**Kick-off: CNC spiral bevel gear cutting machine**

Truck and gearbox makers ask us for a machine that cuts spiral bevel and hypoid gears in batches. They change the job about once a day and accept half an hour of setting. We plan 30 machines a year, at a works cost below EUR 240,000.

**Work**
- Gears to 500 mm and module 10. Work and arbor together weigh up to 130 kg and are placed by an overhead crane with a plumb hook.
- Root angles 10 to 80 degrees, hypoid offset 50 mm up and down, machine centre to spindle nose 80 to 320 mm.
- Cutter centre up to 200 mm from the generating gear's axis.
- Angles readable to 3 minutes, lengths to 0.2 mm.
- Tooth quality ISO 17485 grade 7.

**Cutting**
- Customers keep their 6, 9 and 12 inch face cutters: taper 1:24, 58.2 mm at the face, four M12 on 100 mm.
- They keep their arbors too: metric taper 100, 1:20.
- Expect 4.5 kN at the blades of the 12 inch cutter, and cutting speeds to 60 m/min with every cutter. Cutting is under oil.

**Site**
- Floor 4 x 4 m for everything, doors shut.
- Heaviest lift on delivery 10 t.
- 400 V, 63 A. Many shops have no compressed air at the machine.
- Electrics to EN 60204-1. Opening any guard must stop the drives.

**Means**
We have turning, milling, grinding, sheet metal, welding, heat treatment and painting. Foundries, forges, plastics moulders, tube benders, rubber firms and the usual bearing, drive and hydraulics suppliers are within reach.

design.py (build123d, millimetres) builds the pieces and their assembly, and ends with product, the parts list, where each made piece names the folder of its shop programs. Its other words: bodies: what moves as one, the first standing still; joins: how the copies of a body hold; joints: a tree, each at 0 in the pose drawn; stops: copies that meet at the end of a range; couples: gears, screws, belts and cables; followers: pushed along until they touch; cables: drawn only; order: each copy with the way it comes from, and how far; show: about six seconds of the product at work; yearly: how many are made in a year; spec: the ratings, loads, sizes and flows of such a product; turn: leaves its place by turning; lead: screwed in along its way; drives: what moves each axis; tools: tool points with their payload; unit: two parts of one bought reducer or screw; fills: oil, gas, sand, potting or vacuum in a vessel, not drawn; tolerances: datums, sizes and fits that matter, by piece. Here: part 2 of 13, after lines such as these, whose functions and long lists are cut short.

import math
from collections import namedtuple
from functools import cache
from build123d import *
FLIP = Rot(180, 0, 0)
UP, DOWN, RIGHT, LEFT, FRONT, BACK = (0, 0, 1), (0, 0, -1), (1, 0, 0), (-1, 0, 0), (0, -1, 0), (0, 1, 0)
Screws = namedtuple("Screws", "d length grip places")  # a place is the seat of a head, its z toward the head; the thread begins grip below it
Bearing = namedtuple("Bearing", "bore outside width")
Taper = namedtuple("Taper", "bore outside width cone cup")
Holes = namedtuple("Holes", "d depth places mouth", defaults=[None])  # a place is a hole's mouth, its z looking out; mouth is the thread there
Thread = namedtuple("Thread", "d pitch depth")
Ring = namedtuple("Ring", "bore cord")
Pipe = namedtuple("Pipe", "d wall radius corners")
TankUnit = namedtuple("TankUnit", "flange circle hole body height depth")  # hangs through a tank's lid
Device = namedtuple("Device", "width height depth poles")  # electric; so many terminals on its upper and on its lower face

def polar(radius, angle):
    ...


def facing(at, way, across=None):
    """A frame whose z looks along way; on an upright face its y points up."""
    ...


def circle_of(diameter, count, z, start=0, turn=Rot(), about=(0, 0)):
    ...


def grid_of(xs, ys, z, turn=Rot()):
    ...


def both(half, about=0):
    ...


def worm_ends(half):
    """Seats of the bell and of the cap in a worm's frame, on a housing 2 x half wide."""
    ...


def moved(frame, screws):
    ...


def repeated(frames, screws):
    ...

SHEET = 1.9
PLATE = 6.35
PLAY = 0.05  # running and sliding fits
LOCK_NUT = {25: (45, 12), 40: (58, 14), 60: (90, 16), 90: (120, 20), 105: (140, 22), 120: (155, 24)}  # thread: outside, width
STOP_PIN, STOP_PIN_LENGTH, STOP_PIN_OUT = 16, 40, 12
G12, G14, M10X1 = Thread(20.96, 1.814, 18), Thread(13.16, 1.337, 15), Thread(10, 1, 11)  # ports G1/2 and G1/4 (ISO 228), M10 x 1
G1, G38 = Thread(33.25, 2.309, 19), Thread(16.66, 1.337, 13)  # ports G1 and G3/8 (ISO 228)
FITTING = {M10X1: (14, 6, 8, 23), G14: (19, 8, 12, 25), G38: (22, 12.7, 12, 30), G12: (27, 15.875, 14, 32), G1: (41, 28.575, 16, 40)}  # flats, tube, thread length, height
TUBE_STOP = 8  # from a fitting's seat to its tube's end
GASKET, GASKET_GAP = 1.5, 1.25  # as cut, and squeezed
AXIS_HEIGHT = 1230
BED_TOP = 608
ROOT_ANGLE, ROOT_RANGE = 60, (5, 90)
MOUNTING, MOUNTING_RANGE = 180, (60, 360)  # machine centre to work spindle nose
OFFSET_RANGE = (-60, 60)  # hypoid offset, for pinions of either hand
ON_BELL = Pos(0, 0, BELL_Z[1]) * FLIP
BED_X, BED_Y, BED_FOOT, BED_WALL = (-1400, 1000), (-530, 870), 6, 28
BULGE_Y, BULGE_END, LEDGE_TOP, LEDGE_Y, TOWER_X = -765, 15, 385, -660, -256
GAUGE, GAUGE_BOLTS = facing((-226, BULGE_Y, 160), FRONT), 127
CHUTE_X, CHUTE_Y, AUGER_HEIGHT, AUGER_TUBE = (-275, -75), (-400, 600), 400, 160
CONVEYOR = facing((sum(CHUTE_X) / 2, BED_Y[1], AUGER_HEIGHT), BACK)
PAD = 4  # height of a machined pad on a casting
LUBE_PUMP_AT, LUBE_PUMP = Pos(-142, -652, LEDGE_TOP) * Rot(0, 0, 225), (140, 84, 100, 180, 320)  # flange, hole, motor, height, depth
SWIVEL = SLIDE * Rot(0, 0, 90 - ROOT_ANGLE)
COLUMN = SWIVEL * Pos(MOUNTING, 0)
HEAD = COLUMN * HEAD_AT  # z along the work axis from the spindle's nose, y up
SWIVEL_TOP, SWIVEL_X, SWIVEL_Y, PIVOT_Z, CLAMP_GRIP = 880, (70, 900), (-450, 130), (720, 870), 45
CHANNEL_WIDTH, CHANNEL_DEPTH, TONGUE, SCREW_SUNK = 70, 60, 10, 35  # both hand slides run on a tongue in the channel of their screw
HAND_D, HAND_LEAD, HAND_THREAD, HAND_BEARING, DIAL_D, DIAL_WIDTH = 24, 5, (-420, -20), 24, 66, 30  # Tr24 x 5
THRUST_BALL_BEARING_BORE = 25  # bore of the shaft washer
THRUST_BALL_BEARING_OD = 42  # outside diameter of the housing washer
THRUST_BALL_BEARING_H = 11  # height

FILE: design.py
THRUST_BALL_BEARING_HB = 26  # bore of the housing washer, clear of the shaft
THRUST_BALL_BEARING_R = 0.6  # smallest corner radius of the washers
THRUST_BALL_BEARING_BALL = 6.35  # ball diameter
THRUST_BALL_BEARING_N = 14  # balls
B51105 = Bearing(THRUST_BALL_BEARING_BORE, THRUST_BALL_BEARING_OD, THRUST_BALL_BEARING_H)
HAND_JOURNAL, THRUST_ROOM, THRUST_TOP = B51105.bore + 1, B51105.outside + 1, HAND_BEARING + 1
THRUST_SEAT, THRUST_THREAD = THRUST_TOP - B51105.width, (THRUST_TOP - 2.5, THRUST_TOP + LOCK_NUT[B51105.bore][1] + 2)
DIAL_BORE, DIAL_ROOM, DIAL_GAP = 22, LOCK_NUT[B51105.bore][0] + 3, 0.5
HAND_NUT, HAND_NUT_SUNK, HAND_NUT_INSET = (66, 50, 60), 5, 50  # it is let so deep into the tongue, its middle so far from the tongue's end
HAND_NUT_TOP = SCREW_SUNK - TONGUE + HAND_NUT_SUNK
HAND_NUT_SEAT = (both(CHANNEL_WIDTH / 2 + TONGUE), (HAND_NUT_TOP - HAND_NUT_SUNK, HAND_NUT_TOP), both((HAND_NUT[2] + PLAY) / 2))
HAND_BRACKET_SCREWS = Screws(12, 45, HAND_BEARING, grid_of(both(52), [0], HAND_BEARING))
HAND_NUT_SCREWS = Screws(10, 65, CLAMP_GRIP + TONGUE - HAND_NUT_SUNK, [facing((x, SCREW_SUNK + CLAMP_GRIP, 0), BACK) for x in both(23)])
DIAL_PIN_SIZE = (6, 50)
DIAL_PIN = facing((0, -DIAL_PIN_SIZE[1] / 2, (THRUST_THREAD[1] + HAND_BEARING + DIAL_WIDTH) / 2), BACK)
DIAL_SCALE, DIAL_INDEX = (circle_of(DIAL_D - 3, 10 * HAND_LEAD, HAND_BEARING + DIAL_WIDTH), (9, 5)), ([Pos(DIAL_D / 2 + 9, 0, HAND_BEARING)], (8, 8))
HAND_BRACKET, HAND_SQUARE, SWIVEL_SQUARE = ((134, DIAL_D), 10), both(10, HAND_BEARING + DIAL_WIDTH + 14), both(10, CLAMP_GRIP + 22)
HAND_NUT_GREASE = Holes(6, SCREW_SUNK + CLAMP_GRIP - HAND_D / 2 + 3, [facing((0, SCREW_SUNK + CLAMP_GRIP, 0), BACK)], M10X1)
COLUMN_FOOT_X, COLUMN_FOOT_Y, COLUMN_X, COLUMN_Y, COLUMN_TOP = (60, 500), (-440, 120), (110, 450), (-430, -170), 1570
COLUMN_SLOTS, COLUMN_CHANNEL = (-400, 80), -110
CAP_RECESS = (64, 12)  # in the column's foot, for a screw head of the work worm's cap at the lowest offset: diameter, depth
COLUMN_CLAMPS = Screws(16, 70, CLAMP_GRIP, grid_of((COLUMN_FOOT_X[0] + 24, COLUMN_FOOT_X[1] - 24), COLUMN_SLOTS, SWIVEL_TOP + CLAMP_GRIP))
COLUMN_SCREW_AT = facing((SWIVEL_X[1], COLUMN_CHANNEL, SWIVEL_TOP - SCREW_SUNK), RIGHT)
COLUMN_NUT_AT = facing((COLUMN_FOOT_X[1] - HAND_NUT_INSET, COLUMN_CHANNEL, SWIVEL_TOP - SCREW_SUNK), RIGHT)
COLUMN_STOP = Pos(490, 0, SWIVEL_TOP + STOP_PIN_OUT - STOP_PIN_LENGTH)
SADDLE_HALF, HEAD_SLOTS, HEAD_CHANNEL = 230, (COLUMN_X[0] + 40, COLUMN_X[1] - 40), sum(COLUMN_X) / 2
HEAD_CLAMP_ROWS = (-165, 195)  # from the work axis; the lower T-nuts stay in their slots at the lowest offset
HEAD_CLAMPS = Screws(16, 70, CLAMP_GRIP, [facing((x, COLUMN_Y[1] + CLAMP_GRIP, AXIS_HEIGHT + z), BACK, UP) for x in HEAD_SLOTS for z in HEAD_CLAMP_ROWS])
HEAD_SCREW_AT = Pos(HEAD_CHANNEL, COLUMN_Y[1] - SCREW_SUNK, COLUMN_TOP)
HEAD_NUT_AT = Pos(HEAD_CHANNEL, COLUMN_Y[1] - SCREW_SUNK, AXIS_HEIGHT + SADDLE_HALF - HAND_NUT_INSET)
HEAD_STOP = facing((205, COLUMN_Y[1] + STOP_PIN_OUT - STOP_PIN_LENGTH, AXIS_HEIGHT - 100), BACK)
COLUMN_SCREW, HEAD_SCREW = SWIVEL * COLUMN_SCREW_AT, COLUMN * HEAD_SCREW_AT
COLUMN_WAYS = (COLUMN_SCREW_AT, [y - COLUMN_CHANNEL for y in COLUMN_SLOTS], SWIVEL_X[1] - SWIVEL_X[0])
HEAD_WAYS = (HEAD_SCREW_AT, [x - HEAD_CHANNEL for x in HEAD_SLOTS], COLUMN_TOP - SWIVEL_TOP - CLAMP_GRIP - 40)
MOUNTING_SCALE = ([Pos(COLUMN_FOOT_X[1] + x, SWIVEL_Y[0] + 1, SWIVEL_TOP) * Rot(0, 0, -90) for x in range(MOUNTING_RANGE[0], MOUNTING_RANGE[1] + 1, HAND_LEAD)], (14, 8), 2)
OFFSET_SCALE = ([facing((COLUMN_X[0] + 2, COLUMN_Y[1], AXIS_HEIGHT + SADDLE_HALF + z), BACK) for z in range(OFFSET_RANGE[0], OFFSET_RANGE[1] + 1, HAND_LEAD)], (14, 8), 2)  # read at the saddle's edge

# ---------------------------------------------------------------- workhead
SOCKET_D, SOCKET_LENGTH, SOCKET_TAPER, SPINDLE_BORE, WORK_FLANGE_D, WORK_FLANGE = 100, 160, 1 / 20, 78, 170, 30  # metric taper 100
B32028, B32024, WORK_BEARINGS = Taper(140, 210, 45, 45, 34), Taper(120, 180, 38, 38, 29), (55, 480)  # backs of the cones
NOSE_SEAL, TAIL_SEAL = Bearing(160, 190, 15), Bearing(100, 120, 12)
BARREL_D, WHEEL_CASE_D, WHEEL_CASE_Z, WHEEL_ROOM = 270, 430, (458, 656), 380
WORK_CAP_SCREWS = Screws(10, 30, 12, circle_of(240, 6, WORK_BEARINGS[0] - 12, 30, FLIP))
WORK_WORM_SET, WORK_WHEEL_FACE, WORK_WHEEL_AT, WORK_WORM_HALF = (4, 90, 64), 44, 560, 220
WORK_WORM_AT = facing((-(WORK_WORM_SET[0] * WORK_WORM_SET[1] + WORK_WORM_SET[2]) / 2, 0, WORK_WHEEL_AT), BACK, RIGHT)
WORK_WORM = HEAD * WORK_WORM_AT
Y_BELL, Y_CAP = (WORK_WORM * end for end in worm_ends(WORK_WORM_HALF))
WORK_HUB_Z, WORK_HUB_BORE, WORK_HUB_SPIGOT, WORK_KEY, WORK_KEY_AT, SPINDLE_END = (515, 600), 110, 270, 70, 555, 705
WORK_WHEEL_SCREWS, WORK_WHEEL_RECESS = Screws(10, 50, 32, circle_of(300, 8, WORK_WHEEL_AT - WORK_WHEEL_FACE / 2 + 32)), 320
HEAD_COVER_Z, HEAD_COVER_SPIGOT = (WHEEL_CASE_Z[1], 676), 14
HEAD_COVER_SEAL, HEAD_COVER_SEAL_AT, WORK_CAP_SEAL, WORK_CAP_SEAT = Ring(375, 3), Pos(0, 0, WHEEL_CASE_Z[1] - 7), Ring(215, 3), Pos(0, 0, WORK_BEARINGS[0]) * FLIP
WORK_THREADS = [(B32024.bore, (WORK_BEARINGS[1] - 5, WORK_HUB_Z[0])), (105, (WORK_HUB_Z[1] - 5, WORK_HUB_Z[1] + 26)), (TAIL_SEAL.bore, (HEAD_COVER_Z[1], SPINDLE_END))]  # pitch 2
HEAD_FILLER, HEAD_DRAIN = (facing((0, y, WORK_WHEEL_AT + 40), side) for y, side in zip(both(-WHEEL_CASE_D / 2 - PAD), (BACK, FRONT)))
HEAD_GLASS = Pos(140, 10, HEAD_COVER_Z[1])  # the bath covers the worm's mesh
HEAD_EYE = Screws(16, 27, 0, [facing((0, BARREL_D / 2 + 14, 420), BACK)])
HEAD_COVER_SCREWS = Screws(8, 35, 20, circle_of(406, 8, HEAD_COVER_Z[1], 22.5))
CYLINDER_D, CYLINDER_BORE, CYLINDER_Z, PISTON_Z, DRAW_STROKE = 160, 100, (680, 800), (750, 775), 6
UNION_D, UNION_END = 80, 860
UNION_PORTS = Holes(6, 26, [facing((x, UNION_D / 2 + PAD, CYLINDER_Z[1] + 22), BACK) for x in both(20)], G14)
STAY_REACH, STAY_WIDTH = 110, 40
STAY_SCREWS = Screws(8, 16, PLATE, [Pos(0, -STAY_REACH - 32, HEAD_COVER_Z[1] + PLATE), Pos(0, -STAY_REACH - 56, HEAD_COVER_Z[1] + PLATE), Pos(0, -20, UNION_END + PLATE)])
ARBOR_FLANGE, BACKPLATE_D, BACKPLATE_FACE, ARBOR_PILOT = (-26, -1), 230, -65, 100
ARBOR_SCREWS = Screws(12, 30, 12, circle_of(138, 4, ARBOR_FLANGE[1] - 12, 45, FLIP))
ARBOR_BORE = 26  # the drawbar floats in it, so that the cone alone centres the collet
BACKPLATE_SCREWS = Screws(10, 40, 26, circle_of(138, 4, ARBOR_FLANGE[0] - 26, 0, FLIP))
DRIVER_AT, DRIVER_OUT = Pos(*polar(95, 135)), 14  # a dowel in the backplate drives the work by a hole in its back
WORK_BORE, COLLET_Z, COLLET_CONE = 80, (-102, BACKPLATE_FACE - 3), (46, 64)  # 15 degrees a side: the collet springs back down the cone by itself
COLLET_STOP = 0.4  # with no work on it, the cap meets the arbor's nose when the collet has opened 0.2
COLLET_D = WORK_BORE - PLAY  # unclamped
COLLET_SLIT, COLLET_SLITS = (1.5, COLLET_Z[1] - COLLET_Z[0] - 5), circle_of(WORK_BORE, 3, COLLET_Z[0], 0, FLIP) + circle_of(WORK_BORE, 3, COLLET_Z[1], 60)  # width, depth
DRAWBAR_ROD, DRAWBAR_D, DRAWBAR_END, COLLET_CAP_THREAD, COLLET_CAP_Z = 25.4, 24, 735, 20, (COLLET_Z[0] - 26, COLLET_Z[0])
DRAWBAR_THREAD, SPANNER_HOLES = (DRAWBAR_END - 45, DRAWBAR_END), Holes(8, 8, circle_of(48, 2, COLLET_CAP_Z[0], 0, FLIP))

# the job that it is set for: a ring gear of 40 teeth, module 8, for a pinion of 20
WORK_TEETH, MATE_TEETH, MID_ROLL = 40, 20, -4
PITCH_ANGLE = math.degrees(math.atan(WORK_TEETH / MATE_TEETH))
ROLL_RATIO = math.cos(math.radians(PITCH_ANGLE - ROOT_ANGLE)) / math.sin(math.radians(PITCH_ANGLE))

# ---------------------------------------------------------------- trays and hoods, in the product's frame; their joints are bedded in oil-proof sealant
HOOD_X, HOOD_Y, HOOD_EDGE, HOOD_TOP, HOOD_ROLL, SEAM_X = (-1450, 1550), (-930, 1270), 720, 2200, 100, -292
WORK_HOOD_X, CRADLE_HOOD_X = (SEAM_X, HOOD_X[1]), (HOOD_X[0], SEAM_X)
ROOF_SEAM, CRADLE_ROOF_SEAM = 200, -100  # the door's opening runs back to the first, so that a plumb hook reaches work and cutter
ROOF_FLANGE, SKIN_FEET, WALL_FOOT, SEAM_RIB = 30, (-810, 1220), 42, 45
TRAY, TRAY_FLAT, TRAY_GAP_Y = 3.04, (-500, 700), (-420, 620)
TRAY_SEAM = 340  # the work tray is wider than a sheet, and is butt welded from two
CEILING, FRONT_INSIDE, BACK_INSIDE = HOOD_TOP - SHEET, HOOD_Y[0] + SHEET, HOOD_Y[1] - SHEET


def tray_slope(y):
    side = y > TRAY_FLAT[1]
    return 0 if TRAY_FLAT[0] <= y <= TRAY_FLAT[1] else (HOOD_EDGE - BED_TOP) / (HOOD_Y[side] - TRAY_FLAT[side])


def tray_point(y, lift=0):
    """(y, z) so far above the trays' underside."""
    return y, BED_TOP + tray_slope(y) * (y - TRAY_FLAT[y > 0]) + lift * math.hypot(1, tray_slope(y))


def on_tray(x, y):
    return Pos(x, *tray_point(y)) * Rot(math.degrees(math.atan(tray_slope(y))), 0, 0)


END_WALL, LEFT_WALL = facing((HOOD_X[1], 0, 0), RIGHT), facing((HOOD_X[0], 0, 0), LEFT)
SIDE_GUSSET, END_GUSSET, GUSSET_FLANGE, GUSSET_BEND = (350, 136), (490, 176), 62, 8  # reach, height at the root
FRONT_GUSSET_AT = facing((915, *tray_point(BED_Y[0])), LEFT)
REAR_GUSSETS = [facing((x, *tray_point(BED_Y[1])), RIGHT) for x in (250, 860)]
END_GUSSETS = [facing((BED_X[1], y, BED_TOP), FRONT) for y in (-388, 640)]
GUSSETS = [FRONT_GUSSET_AT, *REAR_GUSSETS, *END_GUSSETS]
GUSSET_SCREWS = repeated(GUSSETS, Screws(12, 25, PLATE, [facing((PLATE, y, -42), RIGHT) for y in (-58, -100)]))
TRAY_BOLTS = Screws(8, 20, TRAY + PLATE, [on_tray(*tuple((gusset * Pos(reach, 0, -42)).position)[:2]) * Pos(0, 0, TRAY) for gusset in GUSSETS for reach in (70, 250)])
TRAY_SCREWS = Screws(6, 12, TRAY, grid_of((-1340, -900, -262, 400, 930), (-480, 675), BED_TOP + TRAY))
BED_EARTHS = [Pos(-1360, -400, BED_TOP + TRAY), Pos(975, 680, BED_TOP + TRAY) * Rot(0, 0, 90)]  # on bare spots; each screw bonds its tray and the bed
SKIN_SCREW_Y = (SKIN_FEET[0] - 20, SKIN_FEET[1] + 20)
WORK_SKIN_SCREWS = [Screws(6, 12, TRAY + SHEET, [on_tray(x, y) * FLIP for x in (-200, 350, 750, 1150, 1480)]) for y in SKIN_SCREW_Y]
CRADLE_SKIN_SCREWS = [Screws(6, 12, TRAY + SHEET, [on_tray(x, y) * FLIP for x in (-1380, -870, -360)]) for y in SKIN_SCREW_Y]
WALL_SCREWS = [Screws(6, 12, TRAY + SHEET, [on_tray(x, y) * FLIP for y in (-450, 100, 580)]) for x in (HOOD_X[0] + 24, HOOD_X[1] - 24)]
SEAM_SCREWS = Screws(6, 12, 2 * SHEET, [facing((SEAM_X + SHEET, y, z), RIGHT) for y in (HOOD_Y[0] + 26, HOOD_Y[1] - 26) for z in (1100, 1800)] + [facing((SEAM_X + SHEET, y, HOOD_TOP - 26), RIGHT) for y in (-300, 600)])
SKIRT_X, SKIRT_Y = (BED_X[0] + 60, TOWER_X - 2), -750
SKIRT_SCREWS = Screws(6, 12, SHEET, grid_of((-1280, -800, -320), [SKIRT_Y + 25], LEDGE_TOP + SHEET))
LOUVRE = (100, 16, 8)
VENT_AT, VENT, VENT_LAP, VENT_LOUVRES = facing((HOOD_X[0], 825, 1870), LEFT), (330, 350), 25, grid_of(both(75), range(-90, 91, 45), SHEET)
EYE_INSET, EYE_PITCH, LIFTING_ANGLE = 50, 480, (540, 80)  # under the eyes, angles of that length and leg are welded to roof and wall
HOOD_PADS = grid_of((HOOD_X[0] + EYE_INSET, HOOD_X[1] - EYE_INSET), (-760, 1200), HOOD_TOP)  # take lifting eyes M16, and are plugged in service
HOOD_ANGLES = [pad * Pos(0, side * EYE_PITCH / 2) * Rot(0, 0, turn) for pad, side, turn in zip(HOOD_PADS, (1, -1, 1, -1), (180, 180, 0, 0))]
HATCH_AT, HATCH, HATCH_LAP = on_tray(*tuple(LUBE_PUMP_AT.position)[:2]) * Pos(0, 0, TRAY), 200, 24  # over the circulating pump
HATCH_SCREWS = Screws(6, 12, GASKET_GAP + 2 * TRAY, grid_of(*[both((HATCH + HATCH_LAP) / 2)] * 2, GASKET_GAP + TRAY))
PARTITION_GAP, SEAL_PRESS, SEAL_WIDTH = 4, 1.5, 16  # round the cradle housing; how far this squeezes the sponge seal
TRAY_GLANDS = Screws(20, 10, TRAY, [on_tray(x, 1120) * Pos(0, 0, TRAY) for x in (600, 660, 720, 780)])
PARTITION_GLANDS = Screws(25, 10, SHEET, [facing((SEAM_X + SHEET, y, 2080), RIGHT) for y in (-700, 900, 960, 1020, 1080)])
HOOD_CONDUIT = Screws(75, 10, SHEET, [facing((HOOD_X[0], -560, 850), LEFT)])
HOOD_EARTH = facing((HOOD_X[0] + SHEET, -420, 760), RIGHT)
SIGNAL_GLANDS = Screws(16, 10, SHEET, [facing((SEAM_X + SHEET, y, 2080), RIGHT) for y in (810, 850, 770)])  # Y encoder, switches of the end doors
MOTOR_GLANDS = Screws(16, 10, TRAY, [on_tray(x, 1180) * Pos(0, 0, TRAY) for x in (-1140, -1020, -900)])  # cutting oil pump, chip screw, chip hatch
HOSE_GLAND = Screws(50, 10, TRAY, [on_tray(-240, 1130) * Pos(0, 0, TRAY)])  # cutting oil
PUMP_GLANDS = Screws(16, 10, TRAY, [on_tray(x, -705) * Pos(0, 0, TRAY) for x in (-360, -420)])  # oil pipe, motor cable
LOW_GLANDS = Screws(16, 10, SHEET, [facing((SEAM_X + SHEET, y, 800), RIGHT) for y in (-780, 860, 900, 940)])  # way oil, Z encoder, limit switches
SPLASH_X, SPLASH_Y, SPLASH_TOP, SPLASH_CORNER = (158, 325, 700), -640, (965, 1022), 4
SPLASH_SCREWS = Screws(6, 16, 2 * TRAY, [on_tray(x, SPLASH_Y - 28) * FLIP for x in (SPLASH_X[0] + 30, SPLASH_X[2] - 30)])
STIFFENER, SHORT_STIFFENER = (1190, 50, 25), 890
ROOF_STIFFENERS = [facing((x, BACK_INSIDE - 2 - SHORT_STIFFENER / 2, CEILING), DOWN, BACK) for x in (330, 940)]
WORK_STIFFENERS = [facing((at.position.X, BACK_INSIDE, 1450), FRONT, UP) for at in ROOF_STIFFENERS]
CRADLE_STIFFENER = facing((-870, 672, CEILING), DOWN, BACK)

# ---------------------------------------------------------------- ways of the cables and hoses in the hoods; they run along a saddle's y
SADDLE, SADDLE_FOOT = (120, 40, 50), 30  # span, width, height
BACK_SADDLES = [facing((690, BACK_INSIDE, z), FRONT) for z in (1050, 1750)]
ROOF_SADDLES = [*[facing((x, y, CEILING), DOWN, BACK) for x, y in ((200, 1150), (0, 850), (1150, 850))], facing((1340, 640, CEILING), DOWN, RIGHT)]
DRIVE_ROOM_SADDLES = [facing((HOOD_X[0] + SHEET, -810, 1550), RIGHT), *[facing((-1250, y, CEILING), DOWN, LEFT) for y in (-400, 500)], facing((-700, 950, CEILING), DOWN, BACK)]
CARRIER, CARRIER_WIDTH, CARRIER_HEEL, CARRIER_BEND = 4.76, 90, 35, 6  # the two angles between which the workhead's conduit hangs; the upper one is plug welded
CARRIER_GLAND, CARRIER_SCREW = Screws(50, 10, CARRIER, [facing((0, 105, 114), BACK)]), Screws(8, 16, CARRIER, grid_of(both(28), [0], CARRIER))
ROOF_CARRIER, HEAD_CARRIER = facing((445, 620, CEILING), DOWN, BACK), Pos(0, 165, HEAD_COVER_Z[1])
CARRIER_HANGER, CARRIER_BRACKET, CARRIER_SCREWS = moved(ROOF_CARRIER, CARRIER_GLAND), moved(HEAD_CARRIER, CARRIER_GLAND), moved(HEAD_CARRIER, CARRIER_SCREW)
Y_MOTOR = Y_BELL * ON_BELL

# ---------------------------------------------------------------- service panels; z = 0 is the hood's outer face
PANEL, NARROW_PANEL, PANEL_GAP, PANEL_FRAME, PANEL_HEIGHT = (632, 1148), (324, 1148), 4, 4.76, 1412
PANELS = [facing((1129, HOOD_Y[0], PANEL_HEIGHT), FRONT), facing((HOOD_X[0], 0, PANEL_HEIGHT), LEFT), facing((-870, HOOD_Y[1], PANEL_HEIGHT), BACK)]
NARROW_PANEL_AT = facing((-525, HOOD_Y[0], PANEL_HEIGHT), FRONT)
PANEL_TAPE, PANEL_FACE = (14, 1.6), 1.2  # sponge tape: width, thickness; the panel's face, with the tape squeezed
PANEL_SCREWS, NARROW_PANEL_SCREWS = (Screws(6, 12, SHEET + PANEL_FACE, grid_of(both(width / 2 - 20), both(height / 2 - 20), PANEL_FACE)) for width, height in (PANEL, NARROW_PANEL))
PULL, PULL_CUP, PULL_DEPTH, PULLS = (60, 176), (38, 148), 22, grid_of(both(228), [0], PANEL_FACE)
PULL_STUD = Screws(4, 8, SHEET, grid_of([0], both(82), 0))
PULL_STUDS = repeated(PULLS, PULL_STUD)

# ---------------------------------------------------------------- loading door, in the product's frame
OPENING_X, SILL, JAMB = (-45, 700), 752, 28
DOOR_X, DOOR_Y, DOOR_Z, DOOR_ROLL, DOOR_DEPTH, DOOR_TRAVEL = (-75, 725), (-895, ROOF_SEAM + 50), (725, 2152), 70, 32, 660
WINDOW_X, WINDOW_Z, WINDOW_GRID, WINDOW_BAR, PANE, PANE_LAP, PANE_HOLE = (97, 634), (840, 2000), (3, 5), 16, 8, 36, 9
WINDOW = facing((sum(WINDOW_X) / 2, DOOR_Y[0], sum(WINDOW_Z) / 2), FRONT)
WINDOW_SIZE = (WINDOW_X[1] - WINDOW_X[0], WINDOW_Z[1] - WINDOW_Z[0])
PANE_SIZE = tuple(side + 2 * PANE_LAP for side in WINDOW_SIZE)
WINDOW_STUDS = Screws(5, 20, SHEET + PANE + TRAY, grid_of(both(WINDOW_SIZE[0] / 2 + 20), (-540, -180, 180, 540), 0) + grid_of([0], both(WINDOW_SIZE[1] / 2 + 20), 0))
HANDLE, HANDLE_D, HANDLE_LENGTH, HANDLE_OUT, HANDLE_POSTS = facing((0, DOOR_Y[0], 1420), FRONT), 25, 635, 105, 424
HANDLE_SCREWS = Screws(8, 16, SHEET, grid_of([0], both(HANDLE_POSTS / 2), -SHEET, FLIP))
ROLLER_D, ROLLER_TREAD, ROLLER_Z = 40, 33, (3, 17)
ROLLER_ROWS = ((DOOR_Y[0] + DOOR_DEPTH, 745), (DOOR_Y[1], 2174))
ROLLER_STUDS = Screws(8, 12, SHEET, [facing((x, y, z), BACK) for y, z in ROLLER_ROWS for x in (DOOR_X[0] + 60, DOOR_X[1] - 60)])
DOOR_SHOE, DOOR_SHOE_GROOVE = (both(30), (-ROLLER_D / 2, 8)), ((-ROLLER_D / 2, 0.2 - ROLLER_TREAD / 2), both(TRAY / 2 + 0.3, sum(ROLLER_Z) / 2))
DOOR_SHOES = [stud * Pos(along, 0) for stud, along in zip(ROLLER_STUDS.places, (-70, 70, -70, 70))]
DOOR_SHOE_SCREW = Screws(5, 12, SHEET, grid_of(both(20), [0], -SHEET, FLIP))
DOOR_SHOE_SCREWS = repeated(DOOR_SHOES, DOOR_SHOE_SCREW)
TRACK_LIP, DOOR_KEEPERS = 26, grid_of((DOOR_X[0] + 100, DOOR_X[1] - 100), [0], 0)
DOOR_KEEPER_SCREW = Screws(5, 12, SHEET + TRAY, grid_of(both(18), [ROOF_SEAM - 25], DOOR_Z[1]))
DOOR_KEEPER_SCREWS = repeated(DOOR_KEEPERS, DOOR_KEEPER_SCREW)
RAIL_X = (DOOR_X[0], DOOR_X[1] + DOOR_TRAVEL)
TRACK_SCREWS = Screws(6, 12, SHEET + TRAY, grid_of((-30, 420, 880, 1340), [DOOR_Y[1] + 78], HOOD_TOP))
BUFFER_D, BUFFER_LENGTH, BUFFER_Y = 20, 15, DOOR_Y[0] + 16
BUFFER_STUDS = Screws(6, 12, TRAY, [facing((RAIL_X[0] - BUFFER_LENGTH, BUFFER_Y, 786), RIGHT, BACK), facing((RAIL_X[1] + BUFFER_LENGTH, BUFFER_Y, 786), LEFT, BACK)])
INTERLOCK, INTERLOCK_PAD, TONGUE_SLOT = (40, 190, 42), 19.05, (75, 24)
INTERLOCK_AT = facing((DOOR_X[0] - 40, FRONT_INSIDE + INTERLOCK_PAD, 1800), BACK)
INTERLOCK_SCREWS = Screws(5, 50, INTERLOCK[2], grid_of(both(14), (-80, 45), INTERLOCK[2]))
TONGUE_AT = INTERLOCK_AT * Pos(-40, *TONGUE_SLOT)
TONGUE_SCREWS = Screws(5, 12, 2 + SHEET, [facing((2, y, 9), RIGHT) for y in both(20)])

# ---------------------------------------------------------------- hinged leaves; z = 0 is the outer face, the origin its middle
LEAF_DEPTH, LEAF_HOLE, HINGE_INSET, HINGE_LUG, HINGE_PIN, HINGE_EYE, HINGE_BUSH = 20, 8.5, 10, 9.53, (8, 32), 8.2, Bearing(8, 16, 24)
HINGE_PLAY = 0.5  # under the upper lug
END_DOORS, END_DOORS_SIZE, END_SWING = facing((HOOD_X[1], 175, 1405), RIGHT), (1504, 1164), 108
END_STIFFENERS = [END_DOORS * facing((x, 0, -SHEET), DOWN, BACK) for x in both((END_DOORS_SIZE[0] + STIFFENER[1]) / 2)]
END_LEAF = (END_DOORS_SIZE[0] / 2 - 1.5 * PANEL_GAP, END_DOORS_SIZE[1] - 2 * PANEL_GAP - HINGE_PLAY)
END_LEAVES = [END_DOORS * Pos(x, -HINGE_PLAY / 2) for x in both((END_LEAF[0] + PANEL_GAP) / 2)]


def pivots(size, side):
    """A leaf's lower and upper pivot on its left (-1) or right (1) edge; z points away from the leaf."""
    return [facing((side * (size[0] / 2 - HINGE_INSET), end * size[1] / 2, -HINGE_INSET), (0, end, 0), UP) for end in (-1, 1)]


def lugs_of(pairs):
    return [pivot * Pos(0, 0, PANEL_GAP + play) for pair in pairs for pivot, play in zip(pair, (0, HINGE_PLAY))]


def pins_of(pair):
    return [pivot * Pos(0, 0, PANEL_GAP + HINGE_LUG - HINGE_PIN[1]) for pivot in pair]


END_PIVOTS = [[leaf * pivot for pivot in pivots(END_LEAF, side)] for leaf, side in zip(END_LEAVES, (-1, 1))]
END_LUGS = lugs_of(END_PIVOTS)
LEAF_STOPS = [END_DOORS * Rot(0, 0, turn) * Pos(0, END_DOORS_SIZE[1] / 2, -SHEET) for turn in (0, 180)]
LEAF_SEAL, LEAF_SEAL_GAP = (12, 6), 4.2  # sponge tape on the stops: width, thickness; as the leaves' rims squeeze it
LEAF_STOP_HALF, LEAF_STOP_LEG, LEAF_STOP_FACE = END_DOORS_SIZE[0] / 2 - 50, 34, SHEET - LEAF_DEPTH - LEAF_SEAL_GAP
HINGE_SEAL, HINGE_SEALS = (9, END_LEAF[1] - 10, 6), [END_DOORS * Rot(0, 0, turn) * facing((END_DOORS_SIZE[0] / 2, 0, -21.5), LEFT, UP) for turn in (180, 0)]  # sponge tape beside each leaf
LEAF_BOLT, BOLT_D, BOLT_AXIS, BOLT_THROW, BOLT_INSET = (50, 80, 6), 8, 7, 18, 80  # its plate: width, length, thickness
# two bolts on the front leaf shoot behind the leaf stops and draw it onto its seals; the rear leaf's cam holds that to the front one
BOLT_BRIDGE = (76, SHEET - LEAF_STOP_FACE + BOLT_D / 2 - BOLT_AXIS + 0.1)  # width, height
END_BOLTS = [END_DOORS * Pos(-BOLT_INSET, 0) * Rot(0, 0, turn) * Pos(0, END_DOORS_SIZE[1] / 2 - LEAF_STOP_LEG - 50, -SHEET - BOLT_BRIDGE[1]) * Rot(0, 180, 0) for turn in (180, 0)]
LOCK_BODY, LOCK_FLATS, CAM_GRIP, CAM_REACH = 22, 20, LEAF_DEPTH + 2.6, 45
CAM_SCREW = Screws(5, 12, 3, [Pos(0, 0, -CAM_GRIP - 3) * FLIP])
END_LOCK = facing((HOOD_X[1], 216, 1405), RIGHT)
# each leaf has a guard switch of its own; switch and magnet lie in one plane, edge to edge, and their sensing halves stand clear of the steel
SENSOR_SIZE, SENSOR_GAP, SENSOR_X = (88, 36, 9), 3, (200, -200)  # rear leaf, front leaf
END_SENSORS = [LEAF_STOPS[0] * Pos(x, -LEAF_STOP_LEG, LEAF_STOP_FACE - SHEET) * FLIP for x in SENSOR_X]
END_MAGNETS = [sensor * Pos(0, SENSOR_SIZE[1] + SENSOR_GAP) * Rot(0, 0, 180) for sensor in END_SENSORS]
MAGNET_BRIDGE, MAGNET_BRIDGE_Y = (112, SHEET - LEAF_STOP_FACE), (-28, 0)  # width, height
SENSOR_SCREWS = Screws(5, 20, SHEET + SENSOR_SIZE[2], grid_of(both(36), [-10], -SHEET, FLIP))
MAGNET_SCREWS = SENSOR_SCREWS._replace(grip=SENSOR_SIZE[2], places=[place * Pos(0, 0, -SENSOR_SCREWS.grip) * FLIP for place in SENSOR_SCREWS.places])
END_SENSOR_SCREWS, END_MAGNET_SCREWS = repeated(END_SENSORS, SENSOR_SCREWS), repeated(END_MAGNETS, MAGNET_SCREWS)
LAMP_AT, LAMP = facing((40, 440, CEILING), DOWN, RIGHT), (500, 70, 47)  # length, tube, height of its axis
LAMP_FEET = both(LAMP[0] / 2 - 60)
LAMP_SCREWS = Screws(5, 12, SHEET + 3, grid_of(LAMP_FEET, both(46), -SHEET, FLIP))
LUBE_AT, LUBE = facing((HOOD_X[0] + SHEET, -560, 1250), RIGHT), (280, 280, 150)
LUBE_SCREWS = Screws(6, 12, SHEET + 3, grid_of(both(131), [60], -SHEET, FLIP))

# ---------------------------------------------------------------- control cabinet, in the product's frame
CABINET_X, CABINET_Y, CABINET_TOP, CABINET_FLOOR, CABINET_LIP = (-1420, -120), (-1600, -1025), 1800, 125, 35
CABINET_MIDDLE, CABINET_FACE, CABINET_DOOR_Z, CABINET_SWING = sum(CABINET_X) / 2, -1625, (100, CABINET_TOP - PANEL_GAP - HINGE_PLAY), 205
CABINET_INSIDE = (CABINET_X[0] + SHEET, CABINET_X[1] - SHEET)
CABINET_LEAF = ((CABINET_X[1] - CABINET_X[0] - PANEL_GAP) / 2, CABINET_DOOR_Z[1] - CABINET_DOOR_Z[0])
CABINET_LEAVES = [facing((x, CABINET_FACE, sum(CABINET_DOOR_Z) / 2), FRONT) for x in both((CABINET_LEAF[0] + PANEL_GAP) / 2, CABINET_MIDDLE)]
CABINET_PIVOTS = [[leaf * pivot for pivot in pivots(CABINET_LEAF, side)] for leaf, side in zip(CABINET_LEAVES, (-1, 1))]
HINGE_STRAP = 4.76
CABINET_LUGS = lugs_of(CABINET_PIVOTS)
CABINET_LOCK = facing((CABINET_MIDDLE - 41, CABINET_FACE, 995), FRONT, LEFT)
CABINET_ANGLES = [Pos(x, -1325, CABINET_TOP) * Rot(0, 0, turn) * Pos(-EYE_INSET, 0) for x, turn in zip(CABINET_X, (180, 0))]
CABINET_EYES, EYE_PAD = [Pos(angle.position) * Pos(0, y) * Rot(0, 0, 50) for angle in CABINET_ANGLES for y in both(EYE_PITCH / 2)], (40, 25.4)
MAIN_SWITCH, MAIN_SWITCH_SIZE = facing((-1265, CABINET_FACE, 946), FRONT), (96, 96)
RATING_PLATE, RATING_PLATE_SIZE, RATING_PLATE_THICK = facing((-1092, CABINET_FACE, 1547), FRONT), (174, 118), 0.76


def on_side(y, z):
    return facing((CABINET_X[1], y, z), RIGHT)


def unit_studs(size):
    """The four studs by which a unit's bezel is drawn onto a sheet."""
    return Screws(4, 8, SHEET, grid_of(both(size[0] / 2 - 7), both(size[1] / 2 - 7), 0))


CONSOLE_Y, BEZEL, BEZEL_LAP, BUTTON_D = -1310, 6, 14, 22
CONTROL_AT, CONTROL_SIZE = on_side(CONSOLE_Y, 1423), (440, 230)
KEYBOARD_AT, KEYBOARD_SIZE = on_side(CONSOLE_Y, 1211), (440, 190)
STRIP_AT, STRIP_SIZE = on_side(CONSOLE_Y, 1058), (440, 108)
KEYS, KEY_CAP = grid_of([-47 + 21.5 * k + 11 * (k // 4) for k in range(11)], [-56 + 25 * k for k in range(5)], 0), 15
STOP_BUTTON, KEY_SWITCH, CYCLE_BUTTONS, OVERRIDES = Pos(-177, 48, BEZEL), Pos(-117, 48, BEZEL), grid_of((-177, -117), [0], BEZEL), grid_of((-177, -117), [-48], BEZEL)
KEYBOARD_HOLES = [STOP_BUTTON, KEY_SWITCH, *CYCLE_BUTTONS, *OVERRIDES]
STRIP_HOLES = Screws(BUTTON_D, 40, SHEET, grid_of((-154, -88, 163), [2], SHEET))
STRIP_SCREWS = Screws(4, 10, 2 * SHEET, grid_of(both(STRIP_SIZE[0] / 2 - 7), both(STRIP_SIZE[1] / 2 - 7), SHEET))
PENDANT_PLATE_AT, PENDANT_PLATE = on_side(-1318, 728), (130, 190)
PENDANT_AT, PENDANT, PENDANT_WHEEL, PENDANT_STOP = PENDANT_PLATE_AT * Pos(0, 0, SHEET), (76, 180, 42), Pos(0, -44, 42), Pos(0, 46, 42)
PENDANT_MAGNET, PENDANT_MAGNETS = (20, 3), grid_of([0], (-55, 0, 55), 0)
AIR_INLET, AIR_INLET_SIZE, AIR_INLET_HOLE = facing((CABINET_X[0], -1310, 620), LEFT), 250, 224
CABINET_CONDUIT = Screws(75, 10, SHEET, [facing((CABINET_X[0], -1400, 330), LEFT)])
MAINS_GLAND = Screws(50, 10, SHEET, [facing((CABINET_X[0], -1110, 220), LEFT)])
ROOF_GLANDS = Screws(16, 10, SHEET, [Pos(-845, -1376, CABINET_TOP), Pos(-235, -1470, CABINET_TOP)])  # braking resistor, signal tower
CABINET_SADDLES = [facing((CABINET_INSIDE[0], y, z), RIGHT) for y, z in ((-1220, 950), (-1330, 1350))]
EARTH_FLANGE = (14, 2)  # of a weld stud; it is capped while the sheet is coated
HOOD_EARTHS = [facing((HOOD_X[1] - SHEET, y, z), LEFT) for y, z in ((-720, 1900), (1060, 1000), (-470, 1900), (820, 1000))]  # two on the end wall, one in each of its doors
DOOR_EARTH = facing((DOOR_X[1] - 30, DOOR_Y[0] + SHEET, 1900), BACK)
EARTH_STUDS = Screws(5, 16, EARTH_FLANGE[1] + 1, [facing((CABINET_INSIDE[0], -1240, 420), RIGHT), *[facing((x, CABINET_FACE + SHEET, 400), BACK) for x in both(540, CABINET_MIDDLE)],
                                                  HOOD_EARTH, *HOOD_EARTHS, DOOR_EARTH])
EARTH_LUGS = EARTH_STUDS.places + [at * Pos(0, 0, -EARTH_FLANGE[1]) for at in BED_EARTHS]
EARTH_SCREWS = Screws(5, 12, TRAY + 1, [at * Pos(0, 0, 1) for at in BED_EARTHS])
LUG_END = facing((0, -24, EARTH_FLANGE[1] + 3.5), FRONT)

# an upstand round the cabinet's opening presses into a sponge tape in each door; two bolts hold the right door, and that the left
DOOR_TAPE, UPSTAND_FOOT = (16, 5, 1.5), 18  # width, thickness, squeeze
UPSTAND = CABINET_Y[0] - CABINET_FACE - SHEET - DOOR_TAPE[1] + DOOR_TAPE[2]
OPENING = (CABINET_X[1] - CABINET_X[0] - 2 * CABINET_LIP, CABINET_TOP - CABINET_LIP - CABINET_FLOOR)
OPENING_AT = facing((CABINET_MIDDLE, CABINET_Y[0], CABINET_FLOOR + OPENING[1] / 2), FRONT)
SEAL_POSTS = [OPENING_AT * Rot(0, 0, turn) * Pos(0, OPENING[0] / 2) for turn in (90, -90)]
SEAL_RAILS = [OPENING_AT * Rot(0, 0, turn) * Pos(0, OPENING[1] / 2) for turn in (0, 180)]
DOOR_TAPES = [OPENING_AT * Pos(0, 0, UPSTAND - DOOR_TAPE[2]) * Rot(0, 0, turn) for turn in (0, 180)]
MEETING_SEAL, MEETING_SEAL_AT = (9, CABINET_LEAF[1] - 20, 5), CABINET_LEAVES[1] * facing((-CABINET_LEAF[0] / 2, 0, -12), LEFT, UP)
LEAF_BOLTS = [facing((CABINET_MIDDLE + BOLT_INSET, CABINET_FACE + SHEET + PLATE, z), BACK, side) for z, side in zip(both(OPENING[1] / 2 - 52, OPENING_AT.position.Z), (RIGHT, LEFT))]
LEAF_BOLT_SCREW = Screws(5, 12, LEAF_BOLT[2], grid_of(both(16), [0], LEAF_BOLT[2]))

LEAF_BOLT_SCREWS, END_BOLT_SCREWS = repeated(LEAF_BOLTS, LEAF_BOLT_SCREW), repeated(END_BOLTS, LEAF_BOLT_SCREW)
BOLT_HOLES = Holes(BOLT_D + 0.5, SHEET, [facing((x, 0, CABINET_Y[0] - LEAF_BOLTS[0].position.Y - BOLT_AXIS), FRONT) for x in both(BOLT_INSET)])

FAN_HOOD_X, FAN_HOOD_Y, FAN_HOOD_TOP, FAN_HOOD_LOUVRES = (-890, -220), (-1308, -1052), 1970, (1852, 1884, 1916)
FAN_HOOD_FOOT, FAN_HOOD_COLUMNS, FAN_HOOD_NOTCH = 22, both(135, sum(FAN_HOOD_X) / 2), 2
FAN_HOOD_SCREWS = Screws(6, 12, 2 * SHEET, grid_of(both(320, sum(FAN_HOOD_X) / 2), (FAN_HOOD_Y[0] - 12, FAN_HOOD_Y[1] + 12), CABINET_TOP + SHEET))
FAN_HOOD_ENDS = [facing((x, sum(FAN_HOOD_Y) / 2, 0), side) for x, side in zip(FAN_HOOD_X, (LEFT, RIGHT))]
FANS, FAN = grid_of(both(170, sum(FAN_HOOD_X) / 2), [sum(FAN_HOOD_Y) / 2], CABINET_TOP), (180, 170, 65)  # square, throat, depth
FAN_SCREW = Screws(5, 12, SHEET + 4, grid_of(both(76), both(76), -SHEET, FLIP))
FAN_SCREWS = repeated(FANS, FAN_SCREW)
RESISTOR_AT, RESISTOR, RESISTOR_MOUTH = Pos(-520, -1376, CABINET_TOP), (520, 88, 88), (1.5, 70)  # its case is open at one end: wall, depth
RESISTOR_SCREWS = Screws(6, 12, SHEET + 3, grid_of(both(RESISTOR[0] / 2 + 12), [0], 3))
TOWER_AT, TOWER_D, TOWER_LENGTH, TOWER_SEGMENT = Pos(-345, -1520, CABINET_TOP), 40, 405, 50
TOWER_BODY = ((34, 24), (52, 32), (60, 50), (60, 170), (44, 240))  # the sounder's housing under the lenses: diameter, distance from the hinge
TOWER_FOOT, TOWER_KNUCKLE, TOWER_AXIS = ((-16, 24), both(18), (0, 54)), (24, 20), 32  # the knuckle: diameter, width
TOWER_HINGE = TOWER_AT * facing((0, 0, TOWER_AXIS), BACK, LEFT)
TOWER_SCREWS = Screws(5, 12, SHEET + 4, grid_of([sum(TOWER_FOOT[0]) / 2], both(28), 4))

# ---------------------------------------------------------------- mounting plate: z = 0 is its face
PLATE_SPACER, MOUNTING_PLATE_SIZE = 25, (1140, 1560)
MOUNTING_PLATE = facing((CABINET_MIDDLE - 20, CABINET_Y[1] - SHEET - PLATE_SPACER - TRAY, 950), FRONT)
PLATE_RAILS, PLATE_SCREW = grid_of(both(545), [0], 0), Screws(6, 12, TRAY, grid_of([0], (-750, 0, 750), 0))
PLATE_SCREWS = repeated(PLATE_RAILS, PLATE_SCREW)
LINE_FILTER, CUTTER_DRIVE, AXIS_DRIVE, DRIVE_LUG = Device(90, 260, 150, 7), Device(170, 300, 215, 8), Device(135, 260, 215, 8), 15
LINE_FILTER_AT, CUTTER_DRIVE_AT, *AXIS_DRIVES = grid_of((-385, -220, -20, 160, 340), [520], 0)
LINE_FILTER_SCREW, AXIS_DRIVE_SCREW, CUTTER_DRIVE_SCREW = (Screws(5, 12, 4, grid_of(both(size.width / 2 - 8.5), both(size.height / 2 + 8), 4)) for size in (LINE_FILTER, AXIS_DRIVE, CUTTER_DRIVE))
AXIS_DRIVE_SCREWS = repeated(AXIS_DRIVES, AXIS_DRIVE_SCREW)
DUCT, DUCT_WALL, DUCT_SLOT, DUCT_PITCH = (60, 80), 2, 10, 20
DIN_RAILS, DUCTS, ROW_LENGTH = grid_of([0], (70, -220, -520), 0), grid_of([0], (220, -80, -380), 0), 900
RISERS = grid_of(both((ROW_LENGTH + DUCT[0]) / 2 + 3), [DUCTS[1].position.Y], 0, Rot(0, 0, 90))  # power on the left, 24 V and signals on the right
DIN_RAIL_SCREW, DUCT_SCREW = (Screws(5, 12, grip, grid_of(both(ROW_LENGTH / 2 - 15), [0], grip)) for grip in (1, DUCT_WALL))
FIXING_SLOT = 12  # rails and ducts are sold with slotted floors
DIN_RAIL_SCREWS, DUCT_SCREWS = repeated(DIN_RAILS, DIN_RAIL_SCREW), repeated(DUCTS + RISERS, DUCT_SCREW)
PLATE_TAPS = [moved(CUTTER_DRIVE_AT, CUTTER_DRIVE_SCREW), AXIS_DRIVE_SCREWS, moved(LINE_FILTER_AT, LINE_FILTER_SCREW), DIN_RAIL_SCREWS, DUCT_SCREWS]
LINE_CONTACTOR, BREAKER, STARTER, CONTACTOR = Device(55, 114, 130, 4), Device(54, 85, 68, 3), Device(45, 97, 92, 3), Device(45, 58, 73, 4)
SUPPLY, FUSES, SAFETY_RELAY, IO_MODULE = Device(85, 125, 128, 4), Device(72, 90, 70, 12), Device(22.5, 99, 114, 6), Device(70, 100, 70, 12)
MAINS_TERMINALS, EARTH_BAR, TERMINALS, END_STOP = Device(64, 70, 55, 4), Device(200, 44, 30, 14), Device(124, 48, 42, 20), Device(9.5, 45, 35, 0)


def rail_row(rail, *groups):
    """Places for groups of (device, count), side by side from a rail's left end; the last two are those of its end stops."""
    x, rows = 30 - ROW_LENGTH / 2, []
    for size, count in ((END_STOP, 1), *groups, (END_STOP, 1)):
        rows.append([rail * Pos(x + (k + 0.5) * (size.width + 0.5), 0) for k in range(count)])
        x += count * (size.width + 0.5)
    return *rows[1:-1], rows[0] + rows[-1]


(DISTRIBUTOR_AT,), (SUPPLY_BREAKER_AT,), LINE_CONTACTORS, BREAKERS, STARTERS, CONTACTORS, POWER_ROW_ENDS = rail_row(DIN_RAILS[0], (MAINS_TERMINALS, 1), (STARTER, 1), (LINE_CONTACTOR, 2), (BREAKER, 4), (STARTER, 4), (CONTACTOR, 4))
(SUPPLY_AT,), (FUSES_AT,), SAFETY_RELAYS, IO_MODULES, CONTROL_ROW_ENDS = rail_row(DIN_RAILS[1], (SUPPLY, 1), (FUSES, 1), (SAFETY_RELAY, 3), (IO_MODULE, 3))
(MAINS_TERMINALS_AT,), (EARTH_BAR_AT,), TERMINAL_ROWS, TERMINAL_ROW_ENDS = rail_row(DIN_RAILS[2], (MAINS_TERMINALS, 1), (EARTH_BAR, 1), (TERMINALS, 4))

# ---------------------------------------------------------------- both tanks: the origin is the front right corner on the floor
TANK_RIM, TANK_END_RIM, TANK_BOSS, TANK_BOSS_HOLE, TANK_GAUGE_Z, TANK_DRAIN_Z, UNIT_FLANGE = 40, 30, (36, 20), 24, 170, 30, 10
BAFFLE, BAFFLE_FOOT, BAFFLE_NOTCH = 160, 30, 25
WELD_STUD, WELD_STUD_FLANGE, WELD_STUD_NECK = (8, 25), (9, 1), 2  # ISO 13918 PT


def tank_ends(size):
    return [Pos(0, size[1] / 2), Pos(-size[0], size[1] / 2) * Rot(0, 0, 180)]


def tank_fittings(size):
    """Places of the level gauge and of the drain's boss, on the back wall."""
    return facing((150 - size[0], size[1], TANK_GAUGE_Z), BACK), facing((-100, size[1], TANK_DRAIN_Z), BACK)


def gauge_bolts(size):
    return Screws(12, 21, TRAY, [tank_fittings(size)[0] * Pos(0, y) for y in both(GAUGE_BOLTS / 2)])


# ---------------------------------------------------------------- hydraulic unit: it stands askew behind the bed
# The pump is pressure-compensated: it gives up to 20 l/min while the piston moves, and at 35 bar strokes back to the leakage, about 0.2 kW. The relief valve, at 45 bar, stays shut.
POWER_PACK, OIL_TANK = Pos(1247, 1425) * Rot(0, 0, 40), (700, 550, 290)
OIL_LID_TOP, OIL_LID_LAP = OIL_TANK[2] + GASKET_GAP + PLATE, 42
OIL_LID_SCREWS = Screws(8, 20, PLATE + GASKET_GAP + TRAY, grid_of((-650, -350, -50), (-22, OIL_TANK[1] + 22), OIL_LID_TOP))
JUNCTION, JUNCTION_PAD = (272, 186, 70), 9.53
JUNCTION_AT = facing((-338, -JUNCTION_PAD, 168), FRONT)
JUNCTION_SCREWS = Screws(5, 12, 4, grid_of(both(JUNCTION[0] / 2 + 10), both(60), 4))
JUNCTION_GLANDS = [Screws(d, 10, 0, [facing((x, JUNCTION[1] / 2, 54), BACK) for x in xs]) for d, xs in ((20, (-100, 100)), (16, (-50, -10, 30)))]
OIL_BAFFLE_AT = Pos(-400, OIL_TANK[1] / 2)
OIL_FILLER_AT = Pos(-600, 450, OIL_LID_TOP)
HAND_HOLE = Pos(-110, 100, OIL_LID_TOP) * Rot(0, 0, 30)  # to clean the tank, and to undo the pump's pipe

# the valve block: from the pump past the relief valve and through the check valve to P; from T through the filter to the tank
VALVE_BLOCK_AT, VALVE_BLOCK, GALLERY, GALLERY_Z, CARTRIDGE_X = Pos(-300, 110, OIL_LID_TOP), (140, 90, 100), 7, (40, 72), 36
VALVE_BLOCK_SCREWS = Screws(8, 20, PLATE, grid_of(both(55), both(30), -PLATE, FLIP))
SUBPLATE = Pos(0, 0, VALVE_BLOCK[2])
VALVE_AT = VALVE_BLOCK_AT * SUBPLATE


def on_subplate(*points, z=0):
    """Places of ISO 4401-03, about the middle of its ports."""
    return [Pos(x - 21.5, 15.5 - y, z) for x, y in points]


def on_block(side, along, level):
    x, y = (side[0] * VALVE_BLOCK[0] / 2, along) if side[0] else (along, side[1] * VALVE_BLOCK[1] / 2)
    return facing((x, y, GALLERY_Z[level]), side)


VALVE_SCREWS = Screws(5, 50, 42, on_subplate((0, 0), (40.5, -0.75), (40.5, 31.75), (0, 31), z=42))
VALVE_PORTS, VALVE_PIN, VALVE_SEAL = on_subplate((21.5, 25.9), (12.7, 15.5), (30.2, 15.5), (21.5, 5.1)), on_subplate((33, 31.75)), Ring(8, 2)  # P, A, B, T
CAVITY = Holes(17.5, 21, [on_block(side, CARTRIDGE_X, 0) for side in (FRONT, BACK)], Thread(19.05, 1.588, 13))  # cartridge 08, 3/4-16 UNF: check valve, relief valve
CAVITY_NOSE, CAVITY_SIDE, CARTRIDGE_THREAD = Holes(12.7, 29, CAVITY.places), 17.3, 10
PUMP_PORT = Holes(9, GALLERY_Z[0], [Pos(CARTRIDGE_X, 0) * FLIP], G38)
TANK_PORT = Holes(GALLERY, 41, [on_block(BACK, 0, 0)], G38)
GAUGE_PORT = Holes(GALLERY, 41, [on_block(FRONT, 0, 0)], G14._replace(depth=13))
CLAMP_PORTS = Holes(GALLERY, 63, [on_block(side, 0, 1) for side in (LEFT, RIGHT)], G14)  # A clamps, B frees
SWITCH_PORT = Holes(5, VALVE_BLOCK[1] / 2, [on_block(FRONT, -44, 1)], G14)
CROSS_GALLERIES = Holes(GALLERY, 68, [on_block(RIGHT, y, 0) for y in both(VALVE_BLOCK[1] / 2 - CAVITY_SIDE)], M10X1)
BLOCK_HOLES = [CAVITY, CAVITY_NOSE, Holes(10, VALVE_BLOCK[1] / 2 + 1, CAVITY.places), PUMP_PORT, TANK_PORT, GAUGE_PORT, CLAMP_PORTS, SWITCH_PORT, CROSS_GALLERIES, moved(SUBPLATE, Holes(4, 6, VALVE_PIN)),
               *[moved(SUBPLATE, Holes(6.5, VALVE_BLOCK[2] - z + 1, ports)) for z, ports in zip(GALLERY_Z, (VALVE_PORTS[::3], VALVE_PORTS[1:3]))]]
PIPE_SPAN, PIPE_STEP, PIPE_LEG, PUMP_BEARING = 200, 160, 75, 46  # two like pipes join the block to the pump, under the lid, and to the filter
HYDRAULIC_PIPE = Pipe(FITTING[G38][1], 1.5, 32, [Vector(x, 0, TUBE_STOP + z) for x, z in ((0, 0), (0, PIPE_STEP + PIPE_LEG), (PIPE_SPAN, PIPE_STEP + PIPE_LEG), (PIPE_SPAN, PIPE_STEP))])
PRESSURE_PORTS, RETURN_PORTS = ([VALVE_BLOCK_AT * port * end for end in (Pos(), Pos(PIPE_SPAN, 0, PIPE_STEP))] for port in (PUMP_PORT.places[0] * Rot(0, 0, -PUMP_BEARING), TANK_PORT.places[0]))
OIL_PUMP, OIL_PUMP_OUTLET = TankUnit(250, 215, 180, 195, 330, 270), Pos(0, -76, -PIPE_STEP) * FLIP
OIL_FILTER, FILTER_INLET = TankUnit(120, 100, 70, 78, 90, 220), TANK_PORT.places[0]
OIL_PUMP_AT, OIL_FILTER_AT = Pos(PRESSURE_PORTS[1].position - OIL_PUMP_OUTLET.position), Pos(RETURN_PORTS[1].position - FILTER_INLET.position)

# ---------------------------------------------------------------- chip screw and cutting oil, 100 l/min
AUGER_Z, AUGER_LEAD, SPOUT_Z = (CHUTE_Y[0] - BED_Y[1] + 4, 330), 130, (150, 290)
AUGER_GEAR = (120, 95)  # the gear case's width and length
AUGER_MOTOR = facing((0, 50, AUGER_Z[1] + 48), RIGHT)
AUGER_LEAD_IN = AUGER_MOTOR * Pos(0, 88, 230)
COOLANT_TANK_AT, COOLANT_TANK = Pos(250, 930), (1700, 850, 270)  # 280 l: the fines have nearly three minutes to settle
COOLANT_LID_TOP = COOLANT_TANK[2] + TRAY
LID_SEAM, WEIR_FLANGE = both(1, -1272), 56  # the lid ends on the weir's flange; pump and magnet rods stand on a cover of their own, which lifts off with the tank in place
COOLANT_LID_SCREWS = Screws(6, 12, TRAY, grid_of((50 - COOLANT_TANK[0], LID_SEAM[0] - 50, LID_SEAM[1] + 50, -50), (-22, COOLANT_TANK[1] + 22), COOLANT_LID_TOP))
COOLANT_PUMP_AT, COOLANT_PUMP, COOLANT_OUTLET = Pos(-1520, 620, COOLANT_LID_TOP) * Rot(0, 0, 90), OIL_PUMP._replace(body=130, height=250, depth=240), Pos(0, -96, 45)
WEIR_AT, WEIR_WINDOW, WEIR_WINDOWS = Pos(-1300, COOLANT_TANK[1] / 2), (120, 85), (-280, 0, 280)
MAGNET_ROD, MAGNET_RODS = (25, 200), [WEIR_AT * Pos(-25, y, COOLANT_LID_TOP) for window in WEIR_WINDOWS for y in both(WEIR_WINDOW[0] / 4, window)]  # hang in the stream from the weir
BASKET_AT, BASKET, BASKET_RIM, BASKET_SHIFT = Pos(-425, 190, COOLANT_LID_TOP) * Rot(0, 0, 90), (300, 360, 180), 25, 410  # it slides so far back on its rims, and is lifted out through the hatch
# A hood, welded onto the lid, shuts in spout and basket; the conveyor dips through its top with a gap that no finger passes. The screw runs only while the hatch lies on.
CHIP_HOOD_AT, CHIP_HOOD_HALF, CHIP_HOOD_Y, CHIP_HOOD_TOP, FINGER_GAP = Pos(CONVEYOR.position.X, 0), 250, (945, 1740), AUGER_HEIGHT - 30, 4
CHIP_HATCH_AT, CHIP_HATCH, CHIP_HATCH_LAP = Pos(0, (COOLANT_TANK_AT * BASKET_AT).position.Y + BASKET_SHIFT, CHIP_HOOD_TOP + SHEET), (424, 316), 28  # the opening; in the hood's frame
HATCH_MAGNET_AT = Pos(-130, (CHIP_HATCH[1] - SENSOR_SIZE[1]) / 2 - 5)
HATCH_SENSOR_AT = CHIP_HATCH_AT * HATCH_MAGNET_AT * Pos(0, SENSOR_SIZE[1] + 5, -SHEET) * Rot(0, 0, 180)
PIPE_CLAMP, PIPE_CLAMP_SUNK = (70, 30, 26), 20  # a half: length, width, height of the axis
PIPE_X, PIPE_Y, PIPE_Z, NOZZLE_X = SEAM_X + SHEET + PIPE_CLAMP[2], (1100, -150), (1150, 2025), -15
